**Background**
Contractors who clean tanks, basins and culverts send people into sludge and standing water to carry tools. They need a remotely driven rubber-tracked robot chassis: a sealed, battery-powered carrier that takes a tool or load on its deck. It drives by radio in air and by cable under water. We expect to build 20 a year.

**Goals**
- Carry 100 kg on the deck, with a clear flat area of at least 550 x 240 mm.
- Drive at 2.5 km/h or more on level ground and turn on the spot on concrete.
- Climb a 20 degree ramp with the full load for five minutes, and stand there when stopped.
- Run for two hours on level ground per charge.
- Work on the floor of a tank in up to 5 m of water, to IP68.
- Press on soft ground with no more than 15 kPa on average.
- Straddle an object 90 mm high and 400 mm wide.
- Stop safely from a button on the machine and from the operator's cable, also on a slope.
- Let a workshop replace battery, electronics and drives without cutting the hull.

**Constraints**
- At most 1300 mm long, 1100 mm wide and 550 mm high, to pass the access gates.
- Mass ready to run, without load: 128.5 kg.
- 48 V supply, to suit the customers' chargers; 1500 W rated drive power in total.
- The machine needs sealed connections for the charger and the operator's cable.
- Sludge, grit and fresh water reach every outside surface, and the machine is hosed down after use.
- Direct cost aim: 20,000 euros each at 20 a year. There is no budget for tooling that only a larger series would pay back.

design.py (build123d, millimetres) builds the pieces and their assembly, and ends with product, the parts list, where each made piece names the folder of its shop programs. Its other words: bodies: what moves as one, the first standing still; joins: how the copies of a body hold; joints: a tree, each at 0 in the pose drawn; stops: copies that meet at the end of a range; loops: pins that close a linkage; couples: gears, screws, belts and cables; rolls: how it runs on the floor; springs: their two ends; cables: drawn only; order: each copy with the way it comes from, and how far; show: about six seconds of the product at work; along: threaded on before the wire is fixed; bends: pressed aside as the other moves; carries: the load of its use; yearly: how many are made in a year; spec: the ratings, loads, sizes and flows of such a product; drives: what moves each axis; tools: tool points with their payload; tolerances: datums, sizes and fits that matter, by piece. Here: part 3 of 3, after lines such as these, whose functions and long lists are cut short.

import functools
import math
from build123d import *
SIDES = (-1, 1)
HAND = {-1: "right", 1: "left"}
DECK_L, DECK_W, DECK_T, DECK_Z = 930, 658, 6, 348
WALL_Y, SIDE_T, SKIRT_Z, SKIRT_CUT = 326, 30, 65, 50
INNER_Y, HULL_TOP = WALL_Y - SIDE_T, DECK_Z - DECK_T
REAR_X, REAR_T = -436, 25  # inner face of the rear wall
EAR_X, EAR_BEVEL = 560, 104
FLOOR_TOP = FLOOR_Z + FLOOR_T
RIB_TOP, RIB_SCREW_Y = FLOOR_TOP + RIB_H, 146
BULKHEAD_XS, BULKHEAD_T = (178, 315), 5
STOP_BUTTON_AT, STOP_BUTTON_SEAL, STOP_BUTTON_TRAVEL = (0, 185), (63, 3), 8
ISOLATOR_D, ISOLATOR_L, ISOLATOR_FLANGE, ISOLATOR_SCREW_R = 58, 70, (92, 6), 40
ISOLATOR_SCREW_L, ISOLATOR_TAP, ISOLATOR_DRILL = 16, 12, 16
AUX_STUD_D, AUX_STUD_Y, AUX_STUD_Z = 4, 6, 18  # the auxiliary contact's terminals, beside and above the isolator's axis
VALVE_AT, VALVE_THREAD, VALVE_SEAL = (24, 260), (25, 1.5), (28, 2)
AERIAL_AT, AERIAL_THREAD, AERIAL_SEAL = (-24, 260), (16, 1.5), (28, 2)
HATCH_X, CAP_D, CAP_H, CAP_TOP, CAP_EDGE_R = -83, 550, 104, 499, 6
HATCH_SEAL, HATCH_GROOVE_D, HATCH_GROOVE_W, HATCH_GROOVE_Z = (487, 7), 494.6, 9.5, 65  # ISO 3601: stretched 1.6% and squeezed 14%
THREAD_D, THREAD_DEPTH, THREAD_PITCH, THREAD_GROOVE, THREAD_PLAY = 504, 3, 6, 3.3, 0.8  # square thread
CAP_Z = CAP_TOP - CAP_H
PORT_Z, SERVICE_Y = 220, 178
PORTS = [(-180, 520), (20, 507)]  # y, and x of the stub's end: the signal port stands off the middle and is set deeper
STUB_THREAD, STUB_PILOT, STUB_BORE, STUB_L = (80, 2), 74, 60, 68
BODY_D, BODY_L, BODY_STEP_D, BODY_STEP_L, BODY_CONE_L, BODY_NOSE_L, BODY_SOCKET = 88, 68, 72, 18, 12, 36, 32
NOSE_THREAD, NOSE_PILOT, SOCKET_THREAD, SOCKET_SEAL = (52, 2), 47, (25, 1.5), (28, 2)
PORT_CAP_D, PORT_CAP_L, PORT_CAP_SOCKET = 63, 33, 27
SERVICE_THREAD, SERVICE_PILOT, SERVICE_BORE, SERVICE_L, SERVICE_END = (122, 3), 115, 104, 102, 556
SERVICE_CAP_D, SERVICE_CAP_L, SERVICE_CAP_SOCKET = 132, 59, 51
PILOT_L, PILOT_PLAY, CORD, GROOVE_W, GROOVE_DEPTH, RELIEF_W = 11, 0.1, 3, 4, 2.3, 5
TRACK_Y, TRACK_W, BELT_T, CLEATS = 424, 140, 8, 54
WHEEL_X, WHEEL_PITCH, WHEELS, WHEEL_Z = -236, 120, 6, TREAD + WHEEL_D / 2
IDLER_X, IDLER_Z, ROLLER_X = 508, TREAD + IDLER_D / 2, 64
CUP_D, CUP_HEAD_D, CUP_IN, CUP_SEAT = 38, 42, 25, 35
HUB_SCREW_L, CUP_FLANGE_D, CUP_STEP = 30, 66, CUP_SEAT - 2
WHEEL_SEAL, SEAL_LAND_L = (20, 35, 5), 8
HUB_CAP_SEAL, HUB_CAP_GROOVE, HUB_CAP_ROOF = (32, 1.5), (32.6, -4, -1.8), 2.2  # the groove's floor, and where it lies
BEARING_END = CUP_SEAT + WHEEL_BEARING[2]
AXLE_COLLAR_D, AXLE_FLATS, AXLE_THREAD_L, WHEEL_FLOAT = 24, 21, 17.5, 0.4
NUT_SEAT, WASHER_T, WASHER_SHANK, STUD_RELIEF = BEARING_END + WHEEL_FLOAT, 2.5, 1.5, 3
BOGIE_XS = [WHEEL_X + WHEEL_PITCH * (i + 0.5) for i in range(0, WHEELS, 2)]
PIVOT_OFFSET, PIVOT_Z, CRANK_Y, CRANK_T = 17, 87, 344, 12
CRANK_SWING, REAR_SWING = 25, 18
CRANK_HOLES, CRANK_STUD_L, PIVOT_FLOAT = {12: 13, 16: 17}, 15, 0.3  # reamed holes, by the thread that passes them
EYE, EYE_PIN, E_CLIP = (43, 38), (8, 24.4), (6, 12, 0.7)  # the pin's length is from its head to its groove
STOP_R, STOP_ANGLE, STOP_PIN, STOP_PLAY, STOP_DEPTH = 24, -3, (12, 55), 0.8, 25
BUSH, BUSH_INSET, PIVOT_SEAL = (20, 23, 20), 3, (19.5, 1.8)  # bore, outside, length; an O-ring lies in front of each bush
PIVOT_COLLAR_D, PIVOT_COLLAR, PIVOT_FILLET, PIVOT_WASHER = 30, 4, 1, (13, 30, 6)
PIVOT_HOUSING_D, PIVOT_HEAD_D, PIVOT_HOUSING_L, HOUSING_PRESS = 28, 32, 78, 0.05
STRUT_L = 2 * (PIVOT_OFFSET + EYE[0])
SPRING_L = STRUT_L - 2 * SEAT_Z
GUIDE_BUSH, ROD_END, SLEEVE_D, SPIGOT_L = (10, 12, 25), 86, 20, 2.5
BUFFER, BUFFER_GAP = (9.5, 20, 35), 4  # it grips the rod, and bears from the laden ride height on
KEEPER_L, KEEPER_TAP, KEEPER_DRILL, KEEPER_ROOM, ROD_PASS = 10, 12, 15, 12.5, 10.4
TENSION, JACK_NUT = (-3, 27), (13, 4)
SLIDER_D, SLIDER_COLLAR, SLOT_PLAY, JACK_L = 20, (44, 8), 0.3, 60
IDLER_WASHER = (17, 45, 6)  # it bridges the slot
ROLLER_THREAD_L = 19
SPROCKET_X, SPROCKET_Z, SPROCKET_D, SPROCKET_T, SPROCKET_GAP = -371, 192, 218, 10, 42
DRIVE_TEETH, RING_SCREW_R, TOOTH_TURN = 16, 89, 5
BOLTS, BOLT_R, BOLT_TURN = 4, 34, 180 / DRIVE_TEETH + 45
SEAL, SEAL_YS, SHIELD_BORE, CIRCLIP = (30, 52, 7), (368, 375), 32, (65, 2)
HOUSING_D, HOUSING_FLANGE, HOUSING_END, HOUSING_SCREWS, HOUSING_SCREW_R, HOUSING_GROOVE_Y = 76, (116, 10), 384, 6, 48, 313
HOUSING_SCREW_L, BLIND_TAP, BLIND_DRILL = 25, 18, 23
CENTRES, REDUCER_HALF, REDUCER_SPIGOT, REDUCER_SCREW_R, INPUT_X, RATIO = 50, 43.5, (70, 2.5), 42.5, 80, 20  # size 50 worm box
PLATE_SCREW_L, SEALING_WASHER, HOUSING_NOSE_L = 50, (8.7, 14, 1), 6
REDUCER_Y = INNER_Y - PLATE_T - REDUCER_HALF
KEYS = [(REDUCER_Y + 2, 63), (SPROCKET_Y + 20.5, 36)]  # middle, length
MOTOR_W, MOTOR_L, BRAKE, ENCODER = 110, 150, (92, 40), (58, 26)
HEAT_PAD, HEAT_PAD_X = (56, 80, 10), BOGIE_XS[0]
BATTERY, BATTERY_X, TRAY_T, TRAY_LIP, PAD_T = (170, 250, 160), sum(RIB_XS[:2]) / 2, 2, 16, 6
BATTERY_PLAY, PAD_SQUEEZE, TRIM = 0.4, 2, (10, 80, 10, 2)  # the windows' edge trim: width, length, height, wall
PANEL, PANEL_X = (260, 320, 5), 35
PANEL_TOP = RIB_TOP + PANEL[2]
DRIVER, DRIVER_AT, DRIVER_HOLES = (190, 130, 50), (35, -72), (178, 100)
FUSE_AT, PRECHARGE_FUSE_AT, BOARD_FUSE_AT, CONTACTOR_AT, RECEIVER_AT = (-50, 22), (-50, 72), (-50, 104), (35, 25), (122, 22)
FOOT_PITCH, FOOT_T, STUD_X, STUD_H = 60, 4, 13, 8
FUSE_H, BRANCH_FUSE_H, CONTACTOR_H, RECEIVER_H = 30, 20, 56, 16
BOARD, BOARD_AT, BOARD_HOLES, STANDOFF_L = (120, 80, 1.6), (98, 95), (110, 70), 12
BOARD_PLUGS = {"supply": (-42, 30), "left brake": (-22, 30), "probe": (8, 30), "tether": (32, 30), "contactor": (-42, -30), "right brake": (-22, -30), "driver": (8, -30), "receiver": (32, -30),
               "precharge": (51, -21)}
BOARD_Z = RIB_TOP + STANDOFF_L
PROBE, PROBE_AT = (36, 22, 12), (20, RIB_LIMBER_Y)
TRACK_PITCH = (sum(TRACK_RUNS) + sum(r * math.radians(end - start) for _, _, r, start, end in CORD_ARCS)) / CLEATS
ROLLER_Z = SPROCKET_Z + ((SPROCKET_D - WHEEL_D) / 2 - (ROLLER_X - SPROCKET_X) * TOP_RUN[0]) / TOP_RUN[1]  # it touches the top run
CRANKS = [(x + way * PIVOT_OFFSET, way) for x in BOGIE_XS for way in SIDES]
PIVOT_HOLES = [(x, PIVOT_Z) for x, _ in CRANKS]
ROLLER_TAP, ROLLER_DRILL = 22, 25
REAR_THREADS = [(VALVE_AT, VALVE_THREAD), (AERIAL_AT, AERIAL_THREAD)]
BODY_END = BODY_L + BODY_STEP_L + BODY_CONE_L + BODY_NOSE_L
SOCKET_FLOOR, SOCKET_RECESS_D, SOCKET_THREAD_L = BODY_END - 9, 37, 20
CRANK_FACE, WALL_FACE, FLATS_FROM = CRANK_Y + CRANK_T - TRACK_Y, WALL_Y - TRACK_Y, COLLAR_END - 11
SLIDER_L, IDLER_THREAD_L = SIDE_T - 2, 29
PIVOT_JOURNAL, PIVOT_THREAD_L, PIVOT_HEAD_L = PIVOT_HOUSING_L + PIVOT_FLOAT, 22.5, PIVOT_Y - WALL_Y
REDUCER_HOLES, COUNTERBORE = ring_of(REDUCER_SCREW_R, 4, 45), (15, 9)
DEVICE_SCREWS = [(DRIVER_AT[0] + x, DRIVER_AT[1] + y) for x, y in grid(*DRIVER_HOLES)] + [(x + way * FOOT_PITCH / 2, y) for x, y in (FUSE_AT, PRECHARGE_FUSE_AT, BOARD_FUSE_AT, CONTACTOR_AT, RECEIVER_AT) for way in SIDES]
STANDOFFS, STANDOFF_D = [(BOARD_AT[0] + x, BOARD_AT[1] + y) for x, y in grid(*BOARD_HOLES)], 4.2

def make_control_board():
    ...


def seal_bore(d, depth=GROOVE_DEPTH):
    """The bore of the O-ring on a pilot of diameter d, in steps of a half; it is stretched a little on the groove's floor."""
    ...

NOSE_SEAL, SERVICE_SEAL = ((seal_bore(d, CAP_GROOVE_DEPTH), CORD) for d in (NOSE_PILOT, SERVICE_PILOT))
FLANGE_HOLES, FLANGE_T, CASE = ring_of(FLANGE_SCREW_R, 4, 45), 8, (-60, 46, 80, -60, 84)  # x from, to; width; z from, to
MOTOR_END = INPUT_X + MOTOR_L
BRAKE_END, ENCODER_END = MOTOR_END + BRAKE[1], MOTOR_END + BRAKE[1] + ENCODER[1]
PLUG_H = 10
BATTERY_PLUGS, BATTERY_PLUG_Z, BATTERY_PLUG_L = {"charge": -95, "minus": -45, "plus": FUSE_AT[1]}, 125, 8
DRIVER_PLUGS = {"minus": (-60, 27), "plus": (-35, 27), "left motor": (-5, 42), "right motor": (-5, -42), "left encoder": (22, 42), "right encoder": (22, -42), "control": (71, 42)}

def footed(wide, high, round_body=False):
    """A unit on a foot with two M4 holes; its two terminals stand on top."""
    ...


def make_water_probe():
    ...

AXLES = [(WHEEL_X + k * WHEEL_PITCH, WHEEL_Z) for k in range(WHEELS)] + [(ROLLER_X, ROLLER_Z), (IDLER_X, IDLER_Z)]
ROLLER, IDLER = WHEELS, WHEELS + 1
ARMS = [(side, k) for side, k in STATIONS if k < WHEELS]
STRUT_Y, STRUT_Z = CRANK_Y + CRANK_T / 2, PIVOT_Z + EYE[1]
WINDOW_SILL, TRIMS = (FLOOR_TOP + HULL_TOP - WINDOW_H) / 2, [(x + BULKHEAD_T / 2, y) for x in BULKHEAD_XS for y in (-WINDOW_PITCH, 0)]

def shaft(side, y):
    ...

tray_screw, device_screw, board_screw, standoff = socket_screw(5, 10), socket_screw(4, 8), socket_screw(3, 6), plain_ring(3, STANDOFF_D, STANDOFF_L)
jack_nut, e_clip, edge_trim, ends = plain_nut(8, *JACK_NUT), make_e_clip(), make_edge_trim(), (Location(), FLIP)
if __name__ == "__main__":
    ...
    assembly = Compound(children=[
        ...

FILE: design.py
        Pos(*RECEIVER_AT, PANEL_TOP) * footed(30, RECEIVER_H),  # Receiver-1
        *[Pos(x, y, PANEL_TOP + FOOT_T) * device_screw for x, y in DEVICE_SCREWS],  # Device screw
        *[Pos(x, y, RIB_TOP) * standoff for x, y in STANDOFFS],  # Standoff
        Pos(*BOARD_AT, BOARD_Z) * make_control_board(),  # Control board-1
        *[Pos(x, y, BOARD_Z + BOARD[2]) * board_screw for x, y in STANDOFFS],  # Board screw
        Pos(*PROBE_AT, FLOOR_TOP) * make_water_probe(),  # Water probe-1
        *[Pos(*place, WINDOW_SILL) * edge_trim for place in TRIMS],  # Edge trim
    ])


# ---------------------------------------------------------------- product

PAINT, POLYMER, STEEL, BRIGHT = "gloss black paint", "#3c3e41 plastic", "stainless steel", "aluminium"
PLATE_ALLOY, SHEET_ALLOY, STAINLESS = "aluminium 6061-T6", "aluminium 5052-H32", "stainless steel 304"
SHAFT_STEEL = "stainless steel 420"  # bar bought quenched and tempered to QT800, yield 600 MPa
MOTOR = "brushless DC motor 48 V 750 W 1500 rpm, flange 80 B14, with Hall sensors, winding thermistor, spring brake 48 V 8 Nm 25 W and encoder 2500 ppr"
REDUCER = "worm gearbox size 50, reducer 20:1, hollow output 25"
STOP_SWITCH = "sealed emergency stop button and battery isolator switch, push-pull, latching, 48 V 125 A IP68, with an auxiliary break contact 5 A"
WHEEL_BALLS = "stainless ball bearing 6003-2RS C3 17 x 35 x 10"


def thread(male, size, start, end):
    ends = [[0, 0, p] if isinstance(p, (int, float)) else list(p) for p in (start, end)]
    return {"male": male, "d": size[0], "pitch": size[1], "from": ends[0], "to": ends[1]}


def made(names, material, finish):
    return {name: {"folder": name.lower().replace(" ", "_"), "material": material, "finish": finish} for name in names}


def bought(name, finish=None, grams=None, material=None, threads=None):
    return {key: value for key, value in dict(bought=name, finish=finish, grams=grams, material=material, threads=threads).items() if value}


def sealing_ring(bore, cord):
    return bought(f"ORING {bore:g}x{cord:g}", "black rubber", material="rubber NBR")


M5, M6, M8, M12, M16 = (5, 0.8), (6, 1), (8, 1.25), (12, 1.75), (16, 2)
SOCKET_THREADS = [thread(True, SOCKET_THREAD, 0, -SOCKET_THREAD_L)]
PIECES = {
    **made(["Floor", "Port wall", "Bulkhead", "Deck"], SHEET_ALLOY, PAINT),
    **made(["Right side plate", "Left side plate", "Rear wall", "Floor rib", "Neck", "Hatch cap", "Hatch lid", "Port stub", "Port body", "Port cap", "Service stub", "Service cap", "Hub cap",
            "Inner sprocket disc", "Outer sprocket disc", "Bearing housing", "Lashing pad"], PLATE_ALLOY, PAINT),
    **made(["Sprocket hub"], SHAFT_STEEL, PAINT),
    **made(["Hub tube", "Spring sleeve"], PLATE_ALLOY, "black paint"),
    **made(["Bearing cup", "Flanged cup", "Reducer plate", "Bearing spacer"], PLATE_ALLOY, BRIGHT),
    **made(["Pivot housing"], PLATE_ALLOY, "black anodised aluminium"),
    **made(["Battery tray", "Battery strap", "Equipment plate"], SHEET_ALLOY, BRIGHT),
    **made(["Wheel disc", "Outer wheel disc", "Idler disc", "Outer idler disc"], "HDPE", POLYMER),  # UHMW polyethylene
    **made(["Sprocket ring"], "acetal (POM)", "black plastic"),
    **made(["Wheel axle", "Roller axle", "Idler axle", "Pivot pin", "Drive shaft"], SHAFT_STEEL, STEEL),
    **made(["Spring rod", "Seal shield"], STAINLESS, STEEL),
    **made(["End washer"], STAINLESS, "blackened steel"),
    **made(["Crank", "Rear crank"], "structural steel S355", "black paint"),
    **made(["Spring"], "spring steel", "black paint"),
    **made(["Strap pad"], "foam", "black foam"),
    **made(["Control board"], "FR4", "green"),
    "Track": bought(f"endless rubber track with aramid cords, {TRACK_W} wide, {CLEATS} lugs at {TRACK_PITCH:.1f} pitch, 20 kN", "#38393b rubber", 5540, "rubber NR"),
    # The beads that show outside are drawn, smooth; they are laid from bought wire
    **{f"{name} weld": bought("MIG filler wire ER5356, laid as a bead", PAINT, material=SHEET_ALLOY) for name in ("Neck", "Stub", "Service", "Deck", "Front", "Ear", "Corner", "Lashing")},
    "Hatch seal": bought("O-ring ISO 3601 %d x %d NBR" % HATCH_SEAL, "black rubber", material="rubber NBR"),  # drawn stretched on its groove's floor
    **{name: sealing_ring(seal_bore(d), CORD) for name, d in (("Stub seal", STUB_PILOT), ("Housing seal", HOUSING_D))},
    **{f"{name} seal": sealing_ring(*size) for name, size in {"Nose": NOSE_SEAL, "Service": SERVICE_SEAL, "Socket": SOCKET_SEAL, "Isolator": STOP_BUTTON_SEAL, "Valve": VALVE_SEAL,
                                                              "Aerial": AERIAL_SEAL, "Pivot": PIVOT_SEAL, "Hub cap": HUB_CAP_SEAL}.items()},
    "Power socket": bought("sealed 3-pole power socket 60 V 30 A IP68, female, M25 x 1.5", "black plastic", 60, threads=SOCKET_THREADS),
    "Signal socket": bought("sealed 7-pole signal socket IP68, female, with a shorting contact that the plug opens, M25 x 1.5", "black plastic", 55, threads=SOCKET_THREADS),
    "Relief valve": bought("subsea pressure relief valve with hand vent, opens at 0.15 bar, bore 18, M25 x 1.5", "black anodised aluminium", 50, PLATE_ALLOY, [thread(True, VALVE_THREAD, 0, -REAR_T)]),
    "Aerial": bought("flat 2.4 GHz aerial IP68 with coaxial lead, M16 x 1.5", "black plastic", 45, threads=[thread(True, AERIAL_THREAD, 0, -REAR_T)]),
    "Wheel bearing inner ring": bought(WHEEL_BALLS, STEEL, 12, SHAFT_STEEL),
    "Wheel bearing outer ring": bought(WHEEL_BALLS, STEEL, 27, SHAFT_STEEL),
    "Wheel seal": bought("shaft lip seal %d x %d x %d NBR, pressure type, 5 bar, stainless spring" % WHEEL_SEAL, "black rubber", 6, "rubber NBR"),
    "Drive bearing inner ring": bought("ball bearing 6206-2RS 30 x 62 x 16", STEEL, 60, "bearing steel 100Cr6"),
    "Drive bearing outer ring": bought("ball bearing 6206-2RS 30 x 62 x 16", STEEL, 140, "bearing steel 100Cr6"),
    "Circlip": {**bought("circlip DIN 472 62 x 2", "blackened steel", 11, "spring steel"), "flexible": True},
    "Lip seal": bought("shaft lip seal %d x %d x %d NBR, pressure type, 5 bar, stainless spring" % SEAL, "black rubber", 16, "rubber NBR"),
    "V ring": bought("V-ring seal V-30S NBR", "black rubber", 4, "rubber NBR"),
    "Sealing washer": bought("bonded seal M8, 8.7 x 14 x 1, stainless ring with NBR lip", "black rubber", 1, "rubber NBR"),
    "Heat pad": bought("self-adhesive thermal gap pad %d x %d x %d, 6 W/mK" % HEAT_PAD, "light grey rubber", 140, "silicone"),
    "Pivot bush": bought("wrapped bronze plain bush %d x %d x %d with grease pockets, 120 MPa" % BUSH, "bronze", material="phosphor bronze"),
    "Pivot washer": bought("heavy washer DIN 7349 %d x %d x %d" % PIVOT_WASHER, STEEL, material=STAINLESS),
    "Guide bush": bought("polymer plain bush %d x %d x %d" % GUIDE_BUSH, "dark grey plastic", material="acetal (POM)"),
    **{name: bought("polyurethane rubber buffer %g x %g x %g, " % BUFFER + f"{shore} Shore A", "black rubber", material="TPU") for name, shore in (("Buffer", 80), ("Rear buffer", 90))},

    "Keeper screw": bought(f"button head screw with collar ISO 7380-2 M5 x {KEEPER_L}", STEEL, material=STAINLESS, threads=[thread(True, M5, 0, -KEEPER_L)]),
    "Stop pin": bought("half-length taper grooved pin ISO 8745 %d x %d, hardened stainless" % STOP_PIN, STEEL, material=SHAFT_STEEL),
    "Eye pin": bought("clevis pin 8 x 27 with groove for an E-clip", STEEL, material=STAINLESS),
    "Eye clip": {**bought(f"DIN6799 {E_CLIP[0]}", STEEL), "flexible": True},
    "Idler washer": bought("heavy washer DIN 6340 %d x %d x %d" % IDLER_WASHER, STEEL, material=STAINLESS),
    "Edge trim": bought(f"rubber edge trim for {BULKHEAD_T} mm plate, {TRIM[1]} long", "black rubber", material="rubber EPDM"),
    "Reducer key": bought(f"parallel key DIN 6885 A 8 x 7 x {KEYS[0][1]}", "steel", material="steel C45"),
    "Sprocket key": bought(f"parallel key DIN 6885 A 8 x 7 x {KEYS[1][1]}", STEEL, material=SHAFT_STEEL),
    "Reducer case": bought(REDUCER, "#3a6aa8 paint", 2300, "aluminium A380",
                           [thread(False, M8, (x, side * REDUCER_HALF, z), (x, side * (REDUCER_HALF - 12), z)) for x, z in REDUCER_HOLES for side in SIDES]),
    "Worm wheel": bought(REDUCER, "bronze", 850, "phosphor bronze"),
    "Worm": bought(REDUCER, "steel", 350, "case-hardening steel 16MnCr5"),
    "Motor stator": bought(MOTOR, "black paint", 3300, threads=[thread(False, M6, (INPUT_X, y, CENTRES + z), (INPUT_X + 12, y, CENTRES + z)) for y, z in FLANGE_HOLES]),
    "Motor rotor": bought(MOTOR, "steel", 1200),
    "Motor brake": bought(MOTOR, "zinc steel", 700),
    "Motor encoder": bought(MOTOR, "dark grey plastic", 100),
    "Battery": bought("lithium-ion battery pack 48 V 30 Ah with protection board and thermistor, 60 A, and a charge port with blocking diode, fused at 15 A", "#2f5fa5 plastic", 8500),
    "Motor driver": bought("two-channel brushless motor driver 48 V 2 x 50 A with Hall, encoder, thermistor and RS-485 inputs", "dark grey paint", 1100),
    "Main fuse": bought("fuse holder with bolt-down fuse 58 V 60 A", "black plastic", 60),
    "Board fuse": bought("fuse holder with fuse 58 V 3 A", "black plastic", 30),
    "Precharge fuse": bought("fuse holder with time-lag fuse 58 V 0.5 A", "black plastic", 30),
    "Isolator": bought(STOP_SWITCH, "black plastic", 400),
    "Stop button": bought(STOP_SWITCH, "#c0281e plastic", 40),
    "Contactor": bought("sealed DC contactor 100 A, coil 48 V 5 W", "light grey plastic", 200),
    "Receiver": bought("nine-channel 2.4 GHz radio receiver 5 V with S.BUS output", "black plastic", 25),
    "Water probe": bought("self-adhesive two-electrode water probe", "white plastic", 12),
    **{name: bought(size, STEEL) for name, size in {
        "Axle nut": "ISO7040 M12", "Pivot nut": "ISO7040 M12", "Idler nut": "ISO7040 M16", "Jack nut": "ISO4035 M8", "Crank nut": "ISO4032 M16",
        "Clamp nut": "ISO4032 M16", "Isolator screw": f"ISO4762 M5x{ISOLATOR_SCREW_L}", "Axle washer": "ISO7089 M12", "Hub cap screw": f"ISO7380 M5x{HUB_SCREW_L}", "Ring screw": "ISO7380 M6x60",
        "Jack screw": f"ISO4017 M8x{JACK_L}", "Housing screw": f"ISO4762 M8x{HOUSING_SCREW_L}", "Reducer screw": "ISO4762 M8x20", "Plate screw": f"ISO4762 M8x{PLATE_SCREW_L}", "Motor bolt": "ISO4017 M6x16",
        "Tray screw": "ISO4762 M5x10", "Device screw": "ISO4762 M4x8", "Board screw": "ISO4762 M3x6", "Standoff": f"STANDOFF M3x{STANDOFF_L}"}.items()},
    "Sprocket bolt": bought("ISO4017 M10x60", "black paint"),
    "End screw": bought("ISO4017 M10x25", "black paint"),
}

AXLE_END = thread(True, M12, NUT_SEAT + AXLE_THREAD_L, NUT_SEAT + WASHER_SHANK + STUD_RELIEF)
THREADS = {
    "Port stub": [thread(True, STUB_THREAD, STUB_L - PILOT_L, STUB_L - 38)],
    "Service stub": [thread(True, SERVICE_THREAD, SERVICE_L - PILOT_L, 18)],
    "Port body": [thread(False, STUB_THREAD, 0, BODY_SOCKET - PILOT_L - RELIEF_W), thread(True, NOSE_THREAD, BODY_END - PILOT_L, BODY_END - PORT_CAP_SOCKET - 3),
                  thread(False, SOCKET_THREAD, SOCKET_FLOOR, SOCKET_FLOOR - SOCKET_THREAD_L)],
    "Port cap": [thread(False, NOSE_THREAD, 0, PORT_CAP_SOCKET - PILOT_L - RELIEF_W)],
    "Service cap": [thread(False, SERVICE_THREAD, 0, SERVICE_CAP_SOCKET - PILOT_L - RELIEF_W)],
    "Right side plate": [thread(False, M12, (ROLLER_X, ROLLER_Z, SIDE_T), (ROLLER_X, ROLLER_Z, SIDE_T - ROLLER_TAP))],
    "Left side plate": [thread(False, M12, (ROLLER_X, ROLLER_Z, -SIDE_T), (ROLLER_X, ROLLER_Z, ROLLER_TAP - SIDE_T))],
    "Wheel axle": [AXLE_END, thread(True, M16, CRANK_FACE - CRANK_T - CRANK_STUD_L, CRANK_FACE - CRANK_T)],
    "Roller axle": [AXLE_END, thread(True, M12, WALL_FACE - ROLLER_THREAD_L, WALL_FACE - STUD_RELIEF)],
    "Idler axle": [AXLE_END, thread(True, M16, WALL_FACE - SLIDER_L - IDLER_THREAD_L, WALL_FACE - SLIDER_L - STUD_RELIEF),
                   thread(False, M8, *[(way * SLIDER_D / 2, 0, WALL_FACE - SIDE_T / 2) for way in SIDES])],
    "Pivot pin": [thread(True, M16, PIVOT_COLLAR + CRANK_T + CRANK_STUD_L, PIVOT_COLLAR + CRANK_T), thread(True, M12, -PIVOT_JOURNAL - PIVOT_THREAD_L, -PIVOT_JOURNAL - PIVOT_WASHER[2])],
    "Rear wall": [thread(False, size, (*place, -REAR_T), (*place, 0)) for place, size in REAR_THREADS],
}
for name, threads in THREADS.items():
    PIECES[name]["threads"] = threads

TOLERANCES = {
    # The press fit holds each pivot housing against the outward pull of a skid turn.
    "Pivot housing": {"features": [{"at": [(PIVOT_HOUSING_D + HOUSING_PRESS) / 2, 0, -PIVOT_HEAD_L - SIDE_T / 2], "size": "js7"}]},
    **{f"{HAND[side].title()} side plate": {"features": [{"at": [*hole, -side * SIDE_T / 2], "size": "H7"} for hole in PIVOT_HOLES]} for side in SIDES},
    # The wheel bearings' outer rings turn under the load: these bands make their seats 35 N7.
    **{name: {"features": [{"at": [0, 0, (CUP_SEAT + BEARING_END) / 2], "size": "JS7"}]} for name in ("Bearing cup", "Flanged cup")},
}


def of(name, index=0, each=1):
    """The names of the copies of a piece that belong to the index-th group of each."""
    return [f"{name}-{index * each + k + 1}" for k in range(each)]


def put(copies, way=(0, 0, 1), travel=40):
    return {"put": copies, "from": list(way), "travel": travel}


def group(name, *steps):
    return {"group": name, "steps": list(steps)}


def hinge(name, on, at, axis=(0, 1, 0), **more):
    return {"name": name, "type": "hinge", "on": on, "moves": name, "at": list(at), "axis": list(axis), **more}


def through_hatch(copies, *moves):
    return {"put": copies, "path": [*map(list, moves), [0, 0, 420]]}


bodies, joints, joins, stops, loops, couples, springs, bends, drives = {"hull": []}, [], [], [], [], [], [], [], []
AFT, AHEAD = (-1, 0, 0), (1, 0, 0)

# Each screw, plain nut, socket, port body and roller axle that has no locknut is set with medium thread locker; the caps and the jack screws are greased.
# The hull is MIG welded, sealed all round from outside; ribs and bulkheads are stitched inside before the deck goes on.
SIDE_PLATES, RIBS, BULKHEADS, STUBS = ["Right side plate-1", "Left side plate-1"], of("Floor rib", 0, 4), of("Bulkhead", 0, 2), of("Port stub", 0, 2) + ["Service stub-1"]
LASHING_PADS = of("Lashing pad", 0, 4)
joins += [[plate, other, "weld"] for plate in SIDE_PLATES for other in ("Floor-1", "Rear wall-1", "Port wall-1", "Deck-1")]
joins += [[wall, other, "weld"] for wall in ("Rear wall-1", "Port wall-1") for other in ("Floor-1", "Deck-1")]
joins += [["Floor-1", other, "weld"] for other in RIBS + BULKHEADS] + [["Port wall-1", stub, "weld"] for stub in STUBS] + [["Deck-1", other, "weld"] for other in ["Neck-1"] + LASHING_PADS]
order = [{"put": ["Floor-1"]}, put(RIBS), put(SIDE_PLATES[:1], (0, -1, 0)), put(SIDE_PLATES[1:], (0, 1, 0)), put(["Rear wall-1"], AFT), put(BULKHEADS, travel=230),
         put(["Port wall-1"], AHEAD, 120), put(STUBS, AHEAD), put(["Deck-1"]), put(["Neck-1"]), put(LASHING_PADS)]
BEADS = [("Neck weld-1", ("Deck-1", "Neck-1"), (0, 0, 1)), ("Front weld-1", ("Port wall-1", "Deck-1"), AHEAD)]
BEADS += [(bead, ("Port wall-1", stub), AHEAD) for bead, stub in zip(of("Stub weld", 0, 2) + ["Service weld-1"], STUBS)]
BEADS += [(bead, ("Deck-1", LASHING_PADS[k // 2]), (0, 0, 1)) for k, bead in enumerate(of("Lashing weld", 0, 8))]
BEADS += [(f"{name} weld-{n + 1}", (SIDE_PLATES[n], other), way) for n, side in enumerate(SIDES)
          for name, other, way in (("Deck", "Deck-1", (0, side, 0)), ("Corner", "Rear wall-1", (0, side, 0)), ("Ear", "Port wall-1", AHEAD))]
joins += [[bead, plate, "weld"] for bead, plates, _ in BEADS for plate in plates]
order += [put([bead], way, 120) for bead, _, way in BEADS]

for n, side in enumerate(SIDES):
    hand, out, inward, wall = HAND[side], (0, side, 0), (0, -side, 0), SIDE_PLATES[n]
    one = lambda name, each=1: of(name, n, each)

    # Track drive
    drive, motor = f"{hand} sprocket", f"{hand} motor"
    inner, outer, seals = one("Drive bearing inner ring", 2), one("Drive bearing outer ring", 2), one("Lip seal", 2)
    bodies[drive] = inner + one("Ring screw", DRIVE_TEETH) + one("Sprocket bolt", BOLTS) + [one(name)[0] for name in (
        "Drive shaft", "Reducer key", "Sprocket key", "V ring", "Worm wheel", "Sprocket hub", "Sprocket ring", "Inner sprocket disc", "Outer sprocket disc", "End washer", "End screw")]
    bodies[motor] = one("Motor rotor") + one("Worm")
    joints += [hinge(drive, "hull", (SPROCKET_X, side * TRACK_Y, SPROCKET_Z)), hinge(motor, "hull", (SPROCKET_X, side * REDUCER_Y, SPROCKET_Z + CENTRES), AHEAD)]
    couples.append({"follows": motor, "drive": drive, "ratio": RATIO, "between": one("Worm") + one("Worm wheel"), "unit": True})
    # 4.8 Nm x 20 x 0.75: both drives take the chassis and its payload up 25 degrees, and up 30 degrees for some minutes.
    # Each motor sheds its heat through a pad, and each reducer through its plate, into the side wall. In air that holds level running all day and full torque for ten minutes; the driver derates by the thermistors.
    drives.append({"joint": drive, "by": one("Motor stator") + one("Motor rotor"), "rated": 72, "peak": 145, "speed": 1500 / RATIO * 6, "brake": True})
    joins += [[ring, *one("Drive shaft"), "press"] for ring in inner] + [[ring, *one("Bearing housing"), "press"] for ring in seals + one("Seal shield")]
    joins.append(one("Heat pad") + one("Motor stator") + ["glue"])
    joins += [one("Circlip") + one("Bearing housing") + ["snap"], one("V ring") + one("Drive shaft") + ["press"]] + [one(key) + one("Drive shaft") + ["press"] for key in ("Reducer key", "Sprocket key")]
    key_way = tuple(shaft(side, 0).x_axis.direction)
    order += [
        group(f"{hand} shaft", {"put": one("Drive shaft")}, put([inner[0], outer[0]], inward, 130), put(one("Bearing spacer"), out, 130), put([inner[1], outer[1]], out, 100),
              put(one("Reducer key"), key_way, 12)),
        group(f"{hand} housing", {"put": one("Bearing housing")}, put([f"@{hand} shaft"], inward, 150), put(one("Circlip"), inward, 120), put(seals[:1], out, 80), put(seals[1:], out, 70),
              put(one("Seal shield"), out, 60), put(one("V ring"), out, 60), put(one("Sprocket key"), key_way, 12), put(one("Housing seal"), inward, 130)),
        group(f"{hand} gearmotor", {"put": one("Reducer case") + one("Worm wheel") + one("Worm")}, put([one(f"Motor {part}")[0] for part in ("stator", "rotor", "brake", "encoder")], AHEAD, 60),
              *[{"put": [bolt], "path": [[-17, 0, 0], [0, 2 * y, 0]]} for bolt, (y, _) in zip(one("Motor bolt", 4), FLANGE_HOLES)],
              put(one("Reducer plate"), out), put(one("Reducer screw", 4), out), put(one("Heat pad"), out)),
        # The gearmotor hangs on its screws, driven from outside; they are drawn tight once the housing's nose has centred it.
        through_hatch([f"@{hand} gearmotor"], (0, -side * REDUCER_Y, 0), (0, 0, 31), (140, 0, 0)), put(one("Sealing washer", 3), out), put(one("Plate screw", 3), out, 60),
        put([f"@{hand} housing"], out, 150), put(one("Housing screw", HOUSING_SCREWS), out),
        group(drive, {"put": one("Inner sprocket disc")}, put(one("Sprocket hub"), out), put(one("Sprocket ring"), out, 70)),
        put([f"@{drive}"], out, 60), put(one("End washer"), out), put(one("End screw"), out, 60)]

    # Cranks and their spring struts
    bushes, rings, stop_pins = one("Pivot bush", 2 * WHEELS), one("Pivot seal", 2 * WHEELS), one("Stop pin", WHEELS)
    cranks, buffers = one("Rear crank") + one("Crank", WHEELS - 1), one("Rear buffer") + one("Buffer", len(BOGIE_XS) - 1)
    joins += [[copy, wall, "press"] for copy in one("Pivot housing", WHEELS) + stop_pins]  # the bushes' oversize and the pins' raised grooves aren't drawn
    order.append(put(stop_pins, out))
    for k, (x, way) in enumerate(CRANKS):
        arm, name, swing = n * WHEELS + k, f"{hand} crank {k + 1}", CRANK_SWING if k else REAR_SWING
        bodies[name] = [cranks[k]] + [of(piece, arm)[0] for piece in ("Pivot pin", "Pivot washer", "Pivot nut", "Clamp nut", "Wheel axle", "Crank nut")]
        joints.append(hinge(name, "hull", (x, side * STRUT_Y, PIVOT_Z), (0, -way, 0), range=[0, swing], holds_by="load", after={f"{hand} crank {k + 1 - way}": 0}))
        stops += [{"joint": name, "at": end, "between": [cranks[k], stop_pins[k]]} for end in (0, swing)]
        joins += [[bush, *of("Pivot housing", arm), "press"] for bush in of("Pivot bush", arm, 2)]
        order += [group(f"{hand} pivot {k + 1}", {"put": of("Pivot housing", arm)}, put([bushes[2 * k]], out), put([bushes[2 * k + 1]], inward)), put([f"@{hand} pivot {k + 1}"], out, 80),
                  group(name, {"put": [cranks[k]]}, put(of("Pivot pin", arm), inward), put(of("Clamp nut", arm), out), put(of("Wheel axle", arm), out), put(of("Crank nut", arm), inward))]
    order += [put(rings[::2], out), *[put([f"@{hand} crank {k + 1}"], out, 120) for k in range(WHEELS)],
              put(rings[1::2], inward), put(one("Pivot washer", WHEELS), inward), put(one("Pivot nut", WHEELS), inward)]
    for k, x in enumerate(BOGIE_XS):
        b, rod, sleeve = n * len(BOGIE_XS) + k, f"{hand} spring rod {k + 1}", f"{hand} spring sleeve {k + 1}"
        pins, clips, point = of("Eye pin", b, 2), of("Eye clip", b, 2), lambda dx: [x + dx, side * STRUT_Y, STRUT_Z]
        bodies[rod] = of("Spring rod", b) + of("Keeper screw", b) + [buffers[k], pins[0], clips[0]]
        bodies[sleeve] = of("Spring sleeve", b) + of("Guide bush", b) + [pins[1], clips[1]]
        joints += [hinge(rod, f"{hand} crank {2 * k + 1}", point(-STRUT_L / 2)), {"name": sleeve, "type": "slide", "on": rod, "moves": sleeve, "at": point(0), "axis": list(AHEAD)}]
        loops.append({"between": [sleeve, f"{hand} crank {2 * k + 2}"], "at": point(STRUT_L / 2), "axis": [0, 1, 0]})
        # The spring gives 30 N/mm; the buffer adds 80, and 140 in the rear bogie, which carries the chassis uphill. With both wheels up it ends the travel, some 15 short of the spring's solid length.
        springs.append({"copy": of("Spring", b)[0], "from": [rod, point(-SPRING_L / 2)], "to": [sleeve, point(SPRING_L / 2)]})
        bends += [[buffers[k], *of(piece, b)] for piece in ("Spring sleeve", "Guide bush")]
        joins += [[clip, pin, "snap"] for clip, pin in zip(clips, pins)]
        joins += [of("Guide bush", b) + of("Spring sleeve", b) + ["press"], [buffers[k], *of("Spring rod", b), "press"]]
        order += [group(f"{hand} guide {k + 1}", {"put": of("Spring sleeve", b)}, put(of("Guide bush", b), AFT)),
                  group(f"{hand} strut {k + 1}", {"put": of("Spring rod", b)}, put([buffers[k]], AHEAD, 80), put(of("Spring", b), AHEAD, 80), put([f"@{hand} guide {k + 1}"], AHEAD, 60),
                        put(of("Keeper screw", b), AHEAD, 60)),
                  put([f"@{hand} strut {k + 1}"]), put(pins, out), put(clips)]
    order.append(put(one("Roller axle"), out))

    # Tensioner
    slider, jack = f"{hand} tensioner", f"{hand} jack screw"
    bodies[slider], bodies[jack] = one("Idler axle") + one("Idler washer") + one("Idler nut"), one("Jack screw") + one("Jack nut")
    joints += [{"name": slider, "type": "slide", "on": "hull", "moves": slider, "at": [IDLER_X, side * WALL_Y, IDLER_Z], "axis": list(AHEAD), "range": list(TENSION), "holds_by": one("Idler nut") + [wall]},
               hinge(jack, "hull", (EAR_X, side * (INNER_Y + SIDE_T / 2), IDLER_Z), AFT, range=[360 * end / M8[1] for end in TENSION])]
    couples.append({"follows": slider, "drive": jack, "ratio": M8[1] / 360, "between": one("Idler axle") + one("Jack screw")})
    stops += [{"joint": slider, "at": end, "between": one("Idler axle") + other} for end, other in zip(TENSION, ([wall], one("Jack nut")))]
    order += [put(one("Jack nut"), out), put(one("Idler axle"), out, 70), put(one("Idler washer"), inward), put(one("Idler nut"), inward), put(one("Jack screw"), AHEAD, 70)]

    # Road wheels, return roller and idler; the hubs are packed with grease, and their tubes pressed in with retaining compound
    outer_discs = one("Outer wheel disc", IDLER) + one("Outer idler disc")
    wheels = [f"{hand} wheel {k + 1}" for k in range(WHEELS)] + [f"{hand} roller", f"{hand} idler"]
    for k, ((x, z), disc) in enumerate(zip(AXLES, one("Wheel disc", IDLER) + one("Idler disc"))):
        w = n * len(AXLES) + k
        name, on = wheels[k], {ROLLER: "hull", IDLER: slider}.get(k, f"{hand} crank {k + 1}")
        cups, tube, seal = of("Flanged cup", w) + of("Bearing cup", w), of("Hub tube", w), of("Wheel seal", w)
        inner, outer = of("Wheel bearing inner ring", w, 2), of("Wheel bearing outer ring", w, 2)
        bodies[name] = [disc, outer_discs[k]] + cups + outer + tube + seal + of("Hub cap", w) + of("Hub cap seal", w) + of("Hub cap screw", w, 3)
        bodies[on] += inner + of("Axle washer", w) + of("Axle nut", w)
        joints.append(hinge(name, on, (x, side * TRACK_Y, z)))
        couples.append({"follows": name, "drive": drive, "between": [disc] + one("Sprocket ring"), "belt": one("Track")[0]})
        joins += [[copy, other, "press"] for copy, *others in zip(cups, outer, tube * 2) for other in others] + [[cups[1], other, "press"] for other in [disc] + seal]
        order += [group(name, {"put": tube}, put([disc], inward), *[step for j, way in enumerate((out, inward)) for step in (put([cups[j]], way), put([inner[j], outer[j]], way))], put(seal, inward)),
                  put([f"@{name}"], out, 130), group(f"{name} cap", {"put": of("Hub cap", w)}, put(of("Hub cap seal", w), inward))]
    order += [put(one("Axle washer", len(AXLES)), out), put(one("Axle nut", len(AXLES)), out)]

    # With the outer discs off, the track slides straight on from the side, its lugs into the ring's gaps; nothing has to turn or stretch, and it comes off the same way.
    order += [put(one("Track"), out, 150), put(outer_discs, out), *[put([f"@{name} cap"], out) for name in wheels],
              put(one("Hub cap screw", 3 * len(AXLES)), out), put(one("Outer sprocket disc"), out, 60), put(one("Sprocket bolt", BOLTS), out, 70), put(one("Ring screw", DRIVE_TEETH), out, 70)]

# Electrics, ports and hatch
joins += [["Equipment plate-1", copy, "press"] for copy in of("Standoff", 0, 4)]  # self-clinching; their heads aren't drawn
joins.append(["Water probe-1", "Floor-1", "glue"])
joins += [of("Strap pad", k) + of("Battery strap", k) + ["glue"] for k in range(2)]
joins.append(["Hatch seal-1", "Neck-1", "press"])  # it is stretched into its groove
joins += [[trim, BULKHEADS[k // 2], "clamp"] for k, trim in enumerate(of("Edge trim", 0, len(TRIMS)))]
joins.append(["Hatch cap-1", "Hatch lid-1", "weld"])
bodies["hatch"], bodies["stop button"] = ["Hatch cap-1", "Hatch lid-1"], ["Stop button-1"]
joints.append({"name": "stop button", "type": "slide", "on": "hull", "moves": "stop button", "at": [REAR_X - REAR_T, *STOP_BUTTON_AT], "axis": list(AHEAD), "range": [0, STOP_BUTTON_TRAVEL],
               "holds_by": ["Stop button-1", "Isolator-1"]})
stops += [{"joint": "stop button", "at": end, "between": ["Stop button-1", "Isolator-1"]} for end in (0, STOP_BUTTON_TRAVEL)]
joints.append({"name": "hatch", "type": "screw", "on": "hull", "moves": "hatch", "at": [HATCH_X, 0, CAP_Z], "axis": [0, 0, 1], "pitch": THREAD_PITCH, "range": [0, 5 * 360],
               "comes_out": True, "holds_by": ["Hatch seal-1", "Hatch cap-1"]})
stops.append({"joint": "hatch", "at": 0, "between": ["Hatch cap-1", "Neck-1"]})
order += [
    *[through_hatch(of("Edge trim", k), (0, 0, 40), (-x, 0, 0), (0, -y / 2 + 10, 0)) for k, (x, y) in enumerate(TRIMS)],
    put(["Water probe-1"], travel=400), through_hatch(["Battery tray-1"], (0, 0, 5), (100, 0, 0)),
    group("electrics", {"put": ["Equipment plate-1"]}, put(of("Standoff", 0, 4), (0, 0, -1)), put(["Motor driver-1", "Main fuse-1", "Board fuse-1", "Precharge fuse-1", "Contactor-1", "Receiver-1"]),
          put(of("Device screw", 0, len(DEVICE_SCREWS))), put(["Control board-1"]), put(of("Board screw", 0, 4))),
    through_hatch(["@electrics"], (0, 0, 25), (HATCH_X - PANEL_X, 0, 0)), put(["Battery-1"], travel=400),
    *[step for k in range(2) for step in (group(f"strap {k + 1}", {"put": of("Battery strap", k)}, put(of("Strap pad", k), (0, 0, -1))), put([f"@strap {k + 1}"], travel=400))],
    put(of("Tray screw", 0, 8)),
    put(["Isolator seal-1", "Valve seal-1", "Aerial seal-1"], AFT), put(["Isolator-1", "Stop button-1"], AFT, 100), put(of("Isolator screw", 0, 4), AFT), put(["Relief valve-1", "Aerial-1"], AFT),
    put(of("Stub seal", 0, 2) + ["Service seal-1"], AHEAD), put(of("Port body", 0, 2) + ["Service cap-1"], AHEAD, 70), put(of("Socket seal", 0, 2), AHEAD), put(["Power socket-1", "Signal socket-1"], AHEAD),
    put(of("Nose seal", 0, 2), AHEAD), put(of("Port cap", 0, 2), AHEAD), put(["Hatch seal-1"], travel=70),
    group("hatch", {"put": ["Hatch cap-1"]}, put(["Hatch lid-1"])), {**put(["@hatch"], travel=70), "lead": THREAD_PITCH, "at": [HATCH_X, 0, CAP_Z]}]


def lead(d, colour, *corners):
    """A cable along straight runs between corners, each rounded to 3.3 diameters."""
    points = [Vector(c) for c in corners]
    runs = [(b - a).normalized() for a, b in zip(points, points[1:])]
    marks = [(points[0], runs[0])]
    for corner, before, after in zip(points[1:], runs, runs[1:]):
        back = 3.3 * d * math.tan(math.radians(before.get_angle(after)) / 2)
        marks += [(corner - before * back, before), (corner + after * back, after)]
    return {"d": d, "finish": f"{colour} plastic", "through": [["hull", list(p), list(way)] for p, way in marks + [(points[-1], runs[-1])]]}


def hoop(d, colour, a, b, z):
    """A cable that rises from one terminal to the height z and comes down on another."""
    return lead(d, colour, a, (*a[:2], z), (*b[:2], z), b)


def over_the_sill(d, x, socket, z):
    """Corners of a cable that lies on the windows' trim from x on, and rises to the height z behind a socket."""
    low = WINDOW_SILL + TRIM[3] + d / 2 + 0.2
    return (x, socket[1], low), (350, socket[1], low), (420, socket[1], z), (*socket, z)


def round_the_battery(a, b, x, y, z):
    """Corners of a cable that rises from the terminal a to the height z, runs aft along y and across along x, and comes down to the terminal b on the stop button's switch."""
    return a, (*a[:2], z), (a[0], y, z), (x, y, z), (x, b[1], z), (x, *b[1:]), b


def terminal(place, high, way):
    return place[0] + way * STUD_X, place[1], PANEL_TOP + high + STUD_H


def on_driver(name, dx=0):
    return DRIVER_AT[0] + DRIVER_PLUGS[name][0] + dx, DRIVER_AT[1] + DRIVER_PLUGS[name][1], PANEL_TOP + DRIVER[2]


def on_board(name, dx=0):
    return BOARD_AT[0] + BOARD_PLUGS[name][0] + dx, BOARD_AT[1] + BOARD_PLUGS[name][1], BOARD_Z + BOARD[2]


def from_motor(d, colour, start, end):
    return lead(d, colour, start, (end[0], *start[1:]), (*end[:2], start[2]), end)


# 48 V, 60 A: battery, main fuse, stop button's isolator, contactor, motor driver and back, in 10 mm2 wire; the driver keeps the battery's current to that.
# The stop button on the rear wall is also the main switch: pushed, it parts that lead, and its auxiliary contact parts the control board's.
# So board and signal socket are dead, the contactor drops and the brakes bite, also downhill, where the motors feed the driver's side of the switch.
# The power socket charges the battery through the pack's diode, which keeps its contacts dead.
# 48 V, 2 A: from behind the isolator, through the 3 A board fuse and the auxiliary contact, in 0.75 mm2 wire to the control board, which makes 5 V, 0.5 A for itself and the receiver.
# 48 V, 1.2 A at most: the board precharges the driver through 47 ohm and the precharge fuse. It closes the contactor at 90% of the battery's voltage, and takes a bus that is full at once for a welded one.
# Each motor takes 20 A (40 A peak) from its driver channel by 3 x 4 mm2; its Hall sensors and thermistor share a cable to that channel, and its encoder has another.
# The board switches the contactor's coil and both brakes (48 V, 0.1 A and 2 x 0.5 A), commands the driver by RS-485, and reads the receiver, the water probe and its own pressure sensor.
# Coil, brakes and precharge are fed through a loop in the signal socket. Under its cap the socket's shorting contact closes the loop, and the chassis runs by radio, which stops it when the signal is lost.
# The tether's plug opens that contact and puts the operator's stop button in the loop. Tether, cable ties and the leads' plugs aren't drawn
PLUG_X, PLUG_Z = BATTERY_X + BATTERY[0] / 2 + BATTERY_PLUG_L, RIB_TOP + TRAY_T + BATTERY_PLUG_Z
SOCKETS = [(end - BODY_SOCKET + SOCKET_FLOOR - SOCKET_THREAD_L, y) for y, end in PORTS]
fuse_in, fuse_out = (terminal(FUSE_AT, FUSE_H, way) for way in SIDES)
isolator_out, isolator_in = ((REAR_X - REAR_T + ISOLATOR_L + STUD_H, STOP_BUTTON_AT[0] + way * STUD_X, STOP_BUTTON_AT[1]) for way in SIDES)
aux_out, aux_in = ((isolator_in[0], STOP_BUTTON_AT[0] + way * AUX_STUD_Y, STOP_BUTTON_AT[1] + AUX_STUD_Z) for way in SIDES)
board_plus, board_minus = (on_board("supply", way * 2.5) for way in SIDES)
board_fuse_in, board_fuse_out, precharge_in, precharge_out = (terminal(place, BRANCH_FUSE_H, way) for place in (BOARD_FUSE_AT, PRECHARGE_FUSE_AT) for way in SIDES)
contactor_in, contactor_out = (terminal(CONTACTOR_AT, CONTACTOR_H, way) for way in SIDES)
receiver_bus, receiver_aerial = (terminal(RECEIVER_AT, RECEIVER_H, way) for way in SIDES)
cables = [
    lead(7, "red", (PLUG_X, BATTERY_PLUGS["plus"], PLUG_Z), (*fuse_in[:2], PLUG_Z), fuse_in),
    lead(7, "red", fuse_out, (*fuse_out[:2], 245), (-10, 140, 245), (-330, 140, 245), (-330, isolator_in[1], 245), (-330, *isolator_in[1:]), isolator_in),
    lead(7, "red", isolator_out, (-310, *isolator_out[1:]), (-310, isolator_out[1], 262), (-310, 152, 262), (contactor_in[0], 152, 262), (*contactor_in[:2], 262), contactor_in),
    hoop(7, "red", contactor_out, on_driver("plus"), 262), hoop(7, "red", contactor_in, board_fuse_in, 275), hoop(7, "red", contactor_out, precharge_in, 286),
    lead(7, "black", (PLUG_X, BATTERY_PLUGS["minus"], PLUG_Z), (*on_driver("minus")[:2], PLUG_Z), on_driver("minus")),
    lead(2.5, "red", *round_the_battery(board_fuse_out, aux_in, -350, 140, 240)), lead(2.5, "red", *round_the_battery(board_plus, aux_out, -356, 142, 237)),
    hoop(2.5, "black", on_driver("minus", 6), board_minus, 293),
    hoop(2.5, "red", precharge_out, on_board("precharge"), 222),
    hoop(4, "grey", (CONTACTOR_AT[0], CONTACTOR_AT[1] + 14, PANEL_TOP + CONTACTOR_H), on_board("contactor"), 238),
    hoop(4, "grey", on_board("driver"), on_driver("control"), 240), hoop(4, "grey", receiver_bus, on_board("receiver"), 208),
    hoop(3, "white", (*PROBE_AT, FLOOR_TOP + PROBE[2]), on_board("probe"), 212),
    lead(8, "orange", (PLUG_X, BATTERY_PLUGS["charge"], PLUG_Z), (-60, BATTERY_PLUGS["charge"], PLUG_Z), (-60, SOCKETS[0][1], PLUG_Z), (130, SOCKETS[0][1], PLUG_Z),
         *over_the_sill(8, 130, SOCKETS[0], PORT_Z)),
    lead(5, "grey", on_board("tether"), (*on_board("tether")[:2], PORT_Z - 5), (166, on_board("tether")[1], PORT_Z - 5), (166, SOCKETS[1][1] - 4, PORT_Z - 5),
         (200, SOCKETS[1][1] - 4, PORT_Z - 5), *over_the_sill(5, 280, (SOCKETS[1][0], SOCKETS[1][1] - 4), PORT_Z - 5)),
    lead(3, "black", receiver_aerial, (*receiver_aerial[:2], 228), (receiver_aerial[0], -150, 228), (-350, -150, 228), (-350, AERIAL_AT[0], 228), (-350, *AERIAL_AT), (REAR_X, *AERIAL_AT)),
]
for side in SIDES:
    plug = lambda dy: (SPROCKET_X + MOTOR_END - 25, side * (REDUCER_Y + dy), SPROCKET_Z + CENTRES + (MOTOR_W + PLUG_H) / 2)
    cables += [from_motor(9, "orange", plug(-14), on_driver(f"{HAND[side]} motor")), from_motor(5, "grey", plug(3), on_driver(f"{HAND[side]} encoder", 4)),
               from_motor(4, "black", plug(16), on_board(f"{HAND[side]} brake")),
               from_motor(5, "grey", (SPROCKET_X + ENCODER_END, side * REDUCER_Y, SPROCKET_Z + CENTRES), on_driver(f"{HAND[side]} encoder", -4))]

show = [{"move": {"roll": 350}, "seconds": 1.5}]
show += [{"move": {"roll": 350 + WHEEL_PITCH * (step + 1), **{f"{HAND[side]} crank {k + 1}": 14 * (k == WHEELS - 1 - step) for side, k in ARMS}}, "seconds": 0.35, "steady": True} for step in range(WHEELS + 1)]
show += [{"move": {"roll": 0}, "seconds": 2.5}]

product = {
    "name": "Sealed rubber-tracked robot chassis",
    "yearly": 20,
    "pieces": PIECES,
    "tolerances": TOLERANCES,
    "bodies": bodies,
    "joins": joins,
    "joints": joints,
    "stops": stops,
    "loops": loops,
    "couples": couples,
    "springs": springs,
    "bends": bends,
    "drives": drives,
    "cables": cables,
    "order": order,
    "rolls": {"along": list(AHEAD), "wheels": [[f"{HAND[side]} sprocket", of("Outer sprocket disc", n)[0]] for n, side in enumerate(SIDES)]},
    "tools": [{"on": "Deck-1", "at": [300, 0, DECK_Z], "payload_kg": 100}],
    "carries": [{"on": ["Deck-1"], "newtons": 1000}],
    "show": show,
    # IP68 means 5 m of water here, which the deck and the lip seals bear; the relief valve lets off what warmth or a venting cell builds up inside.
    # It displaces about 195 litres: bare, it wades 0.3 m, and it dives only under a tool or weights that are 60 kg heavier than water or more.
    "spec": {"grams": 128500, "volts": 48, "watts": 1500, "ip": 68},
}
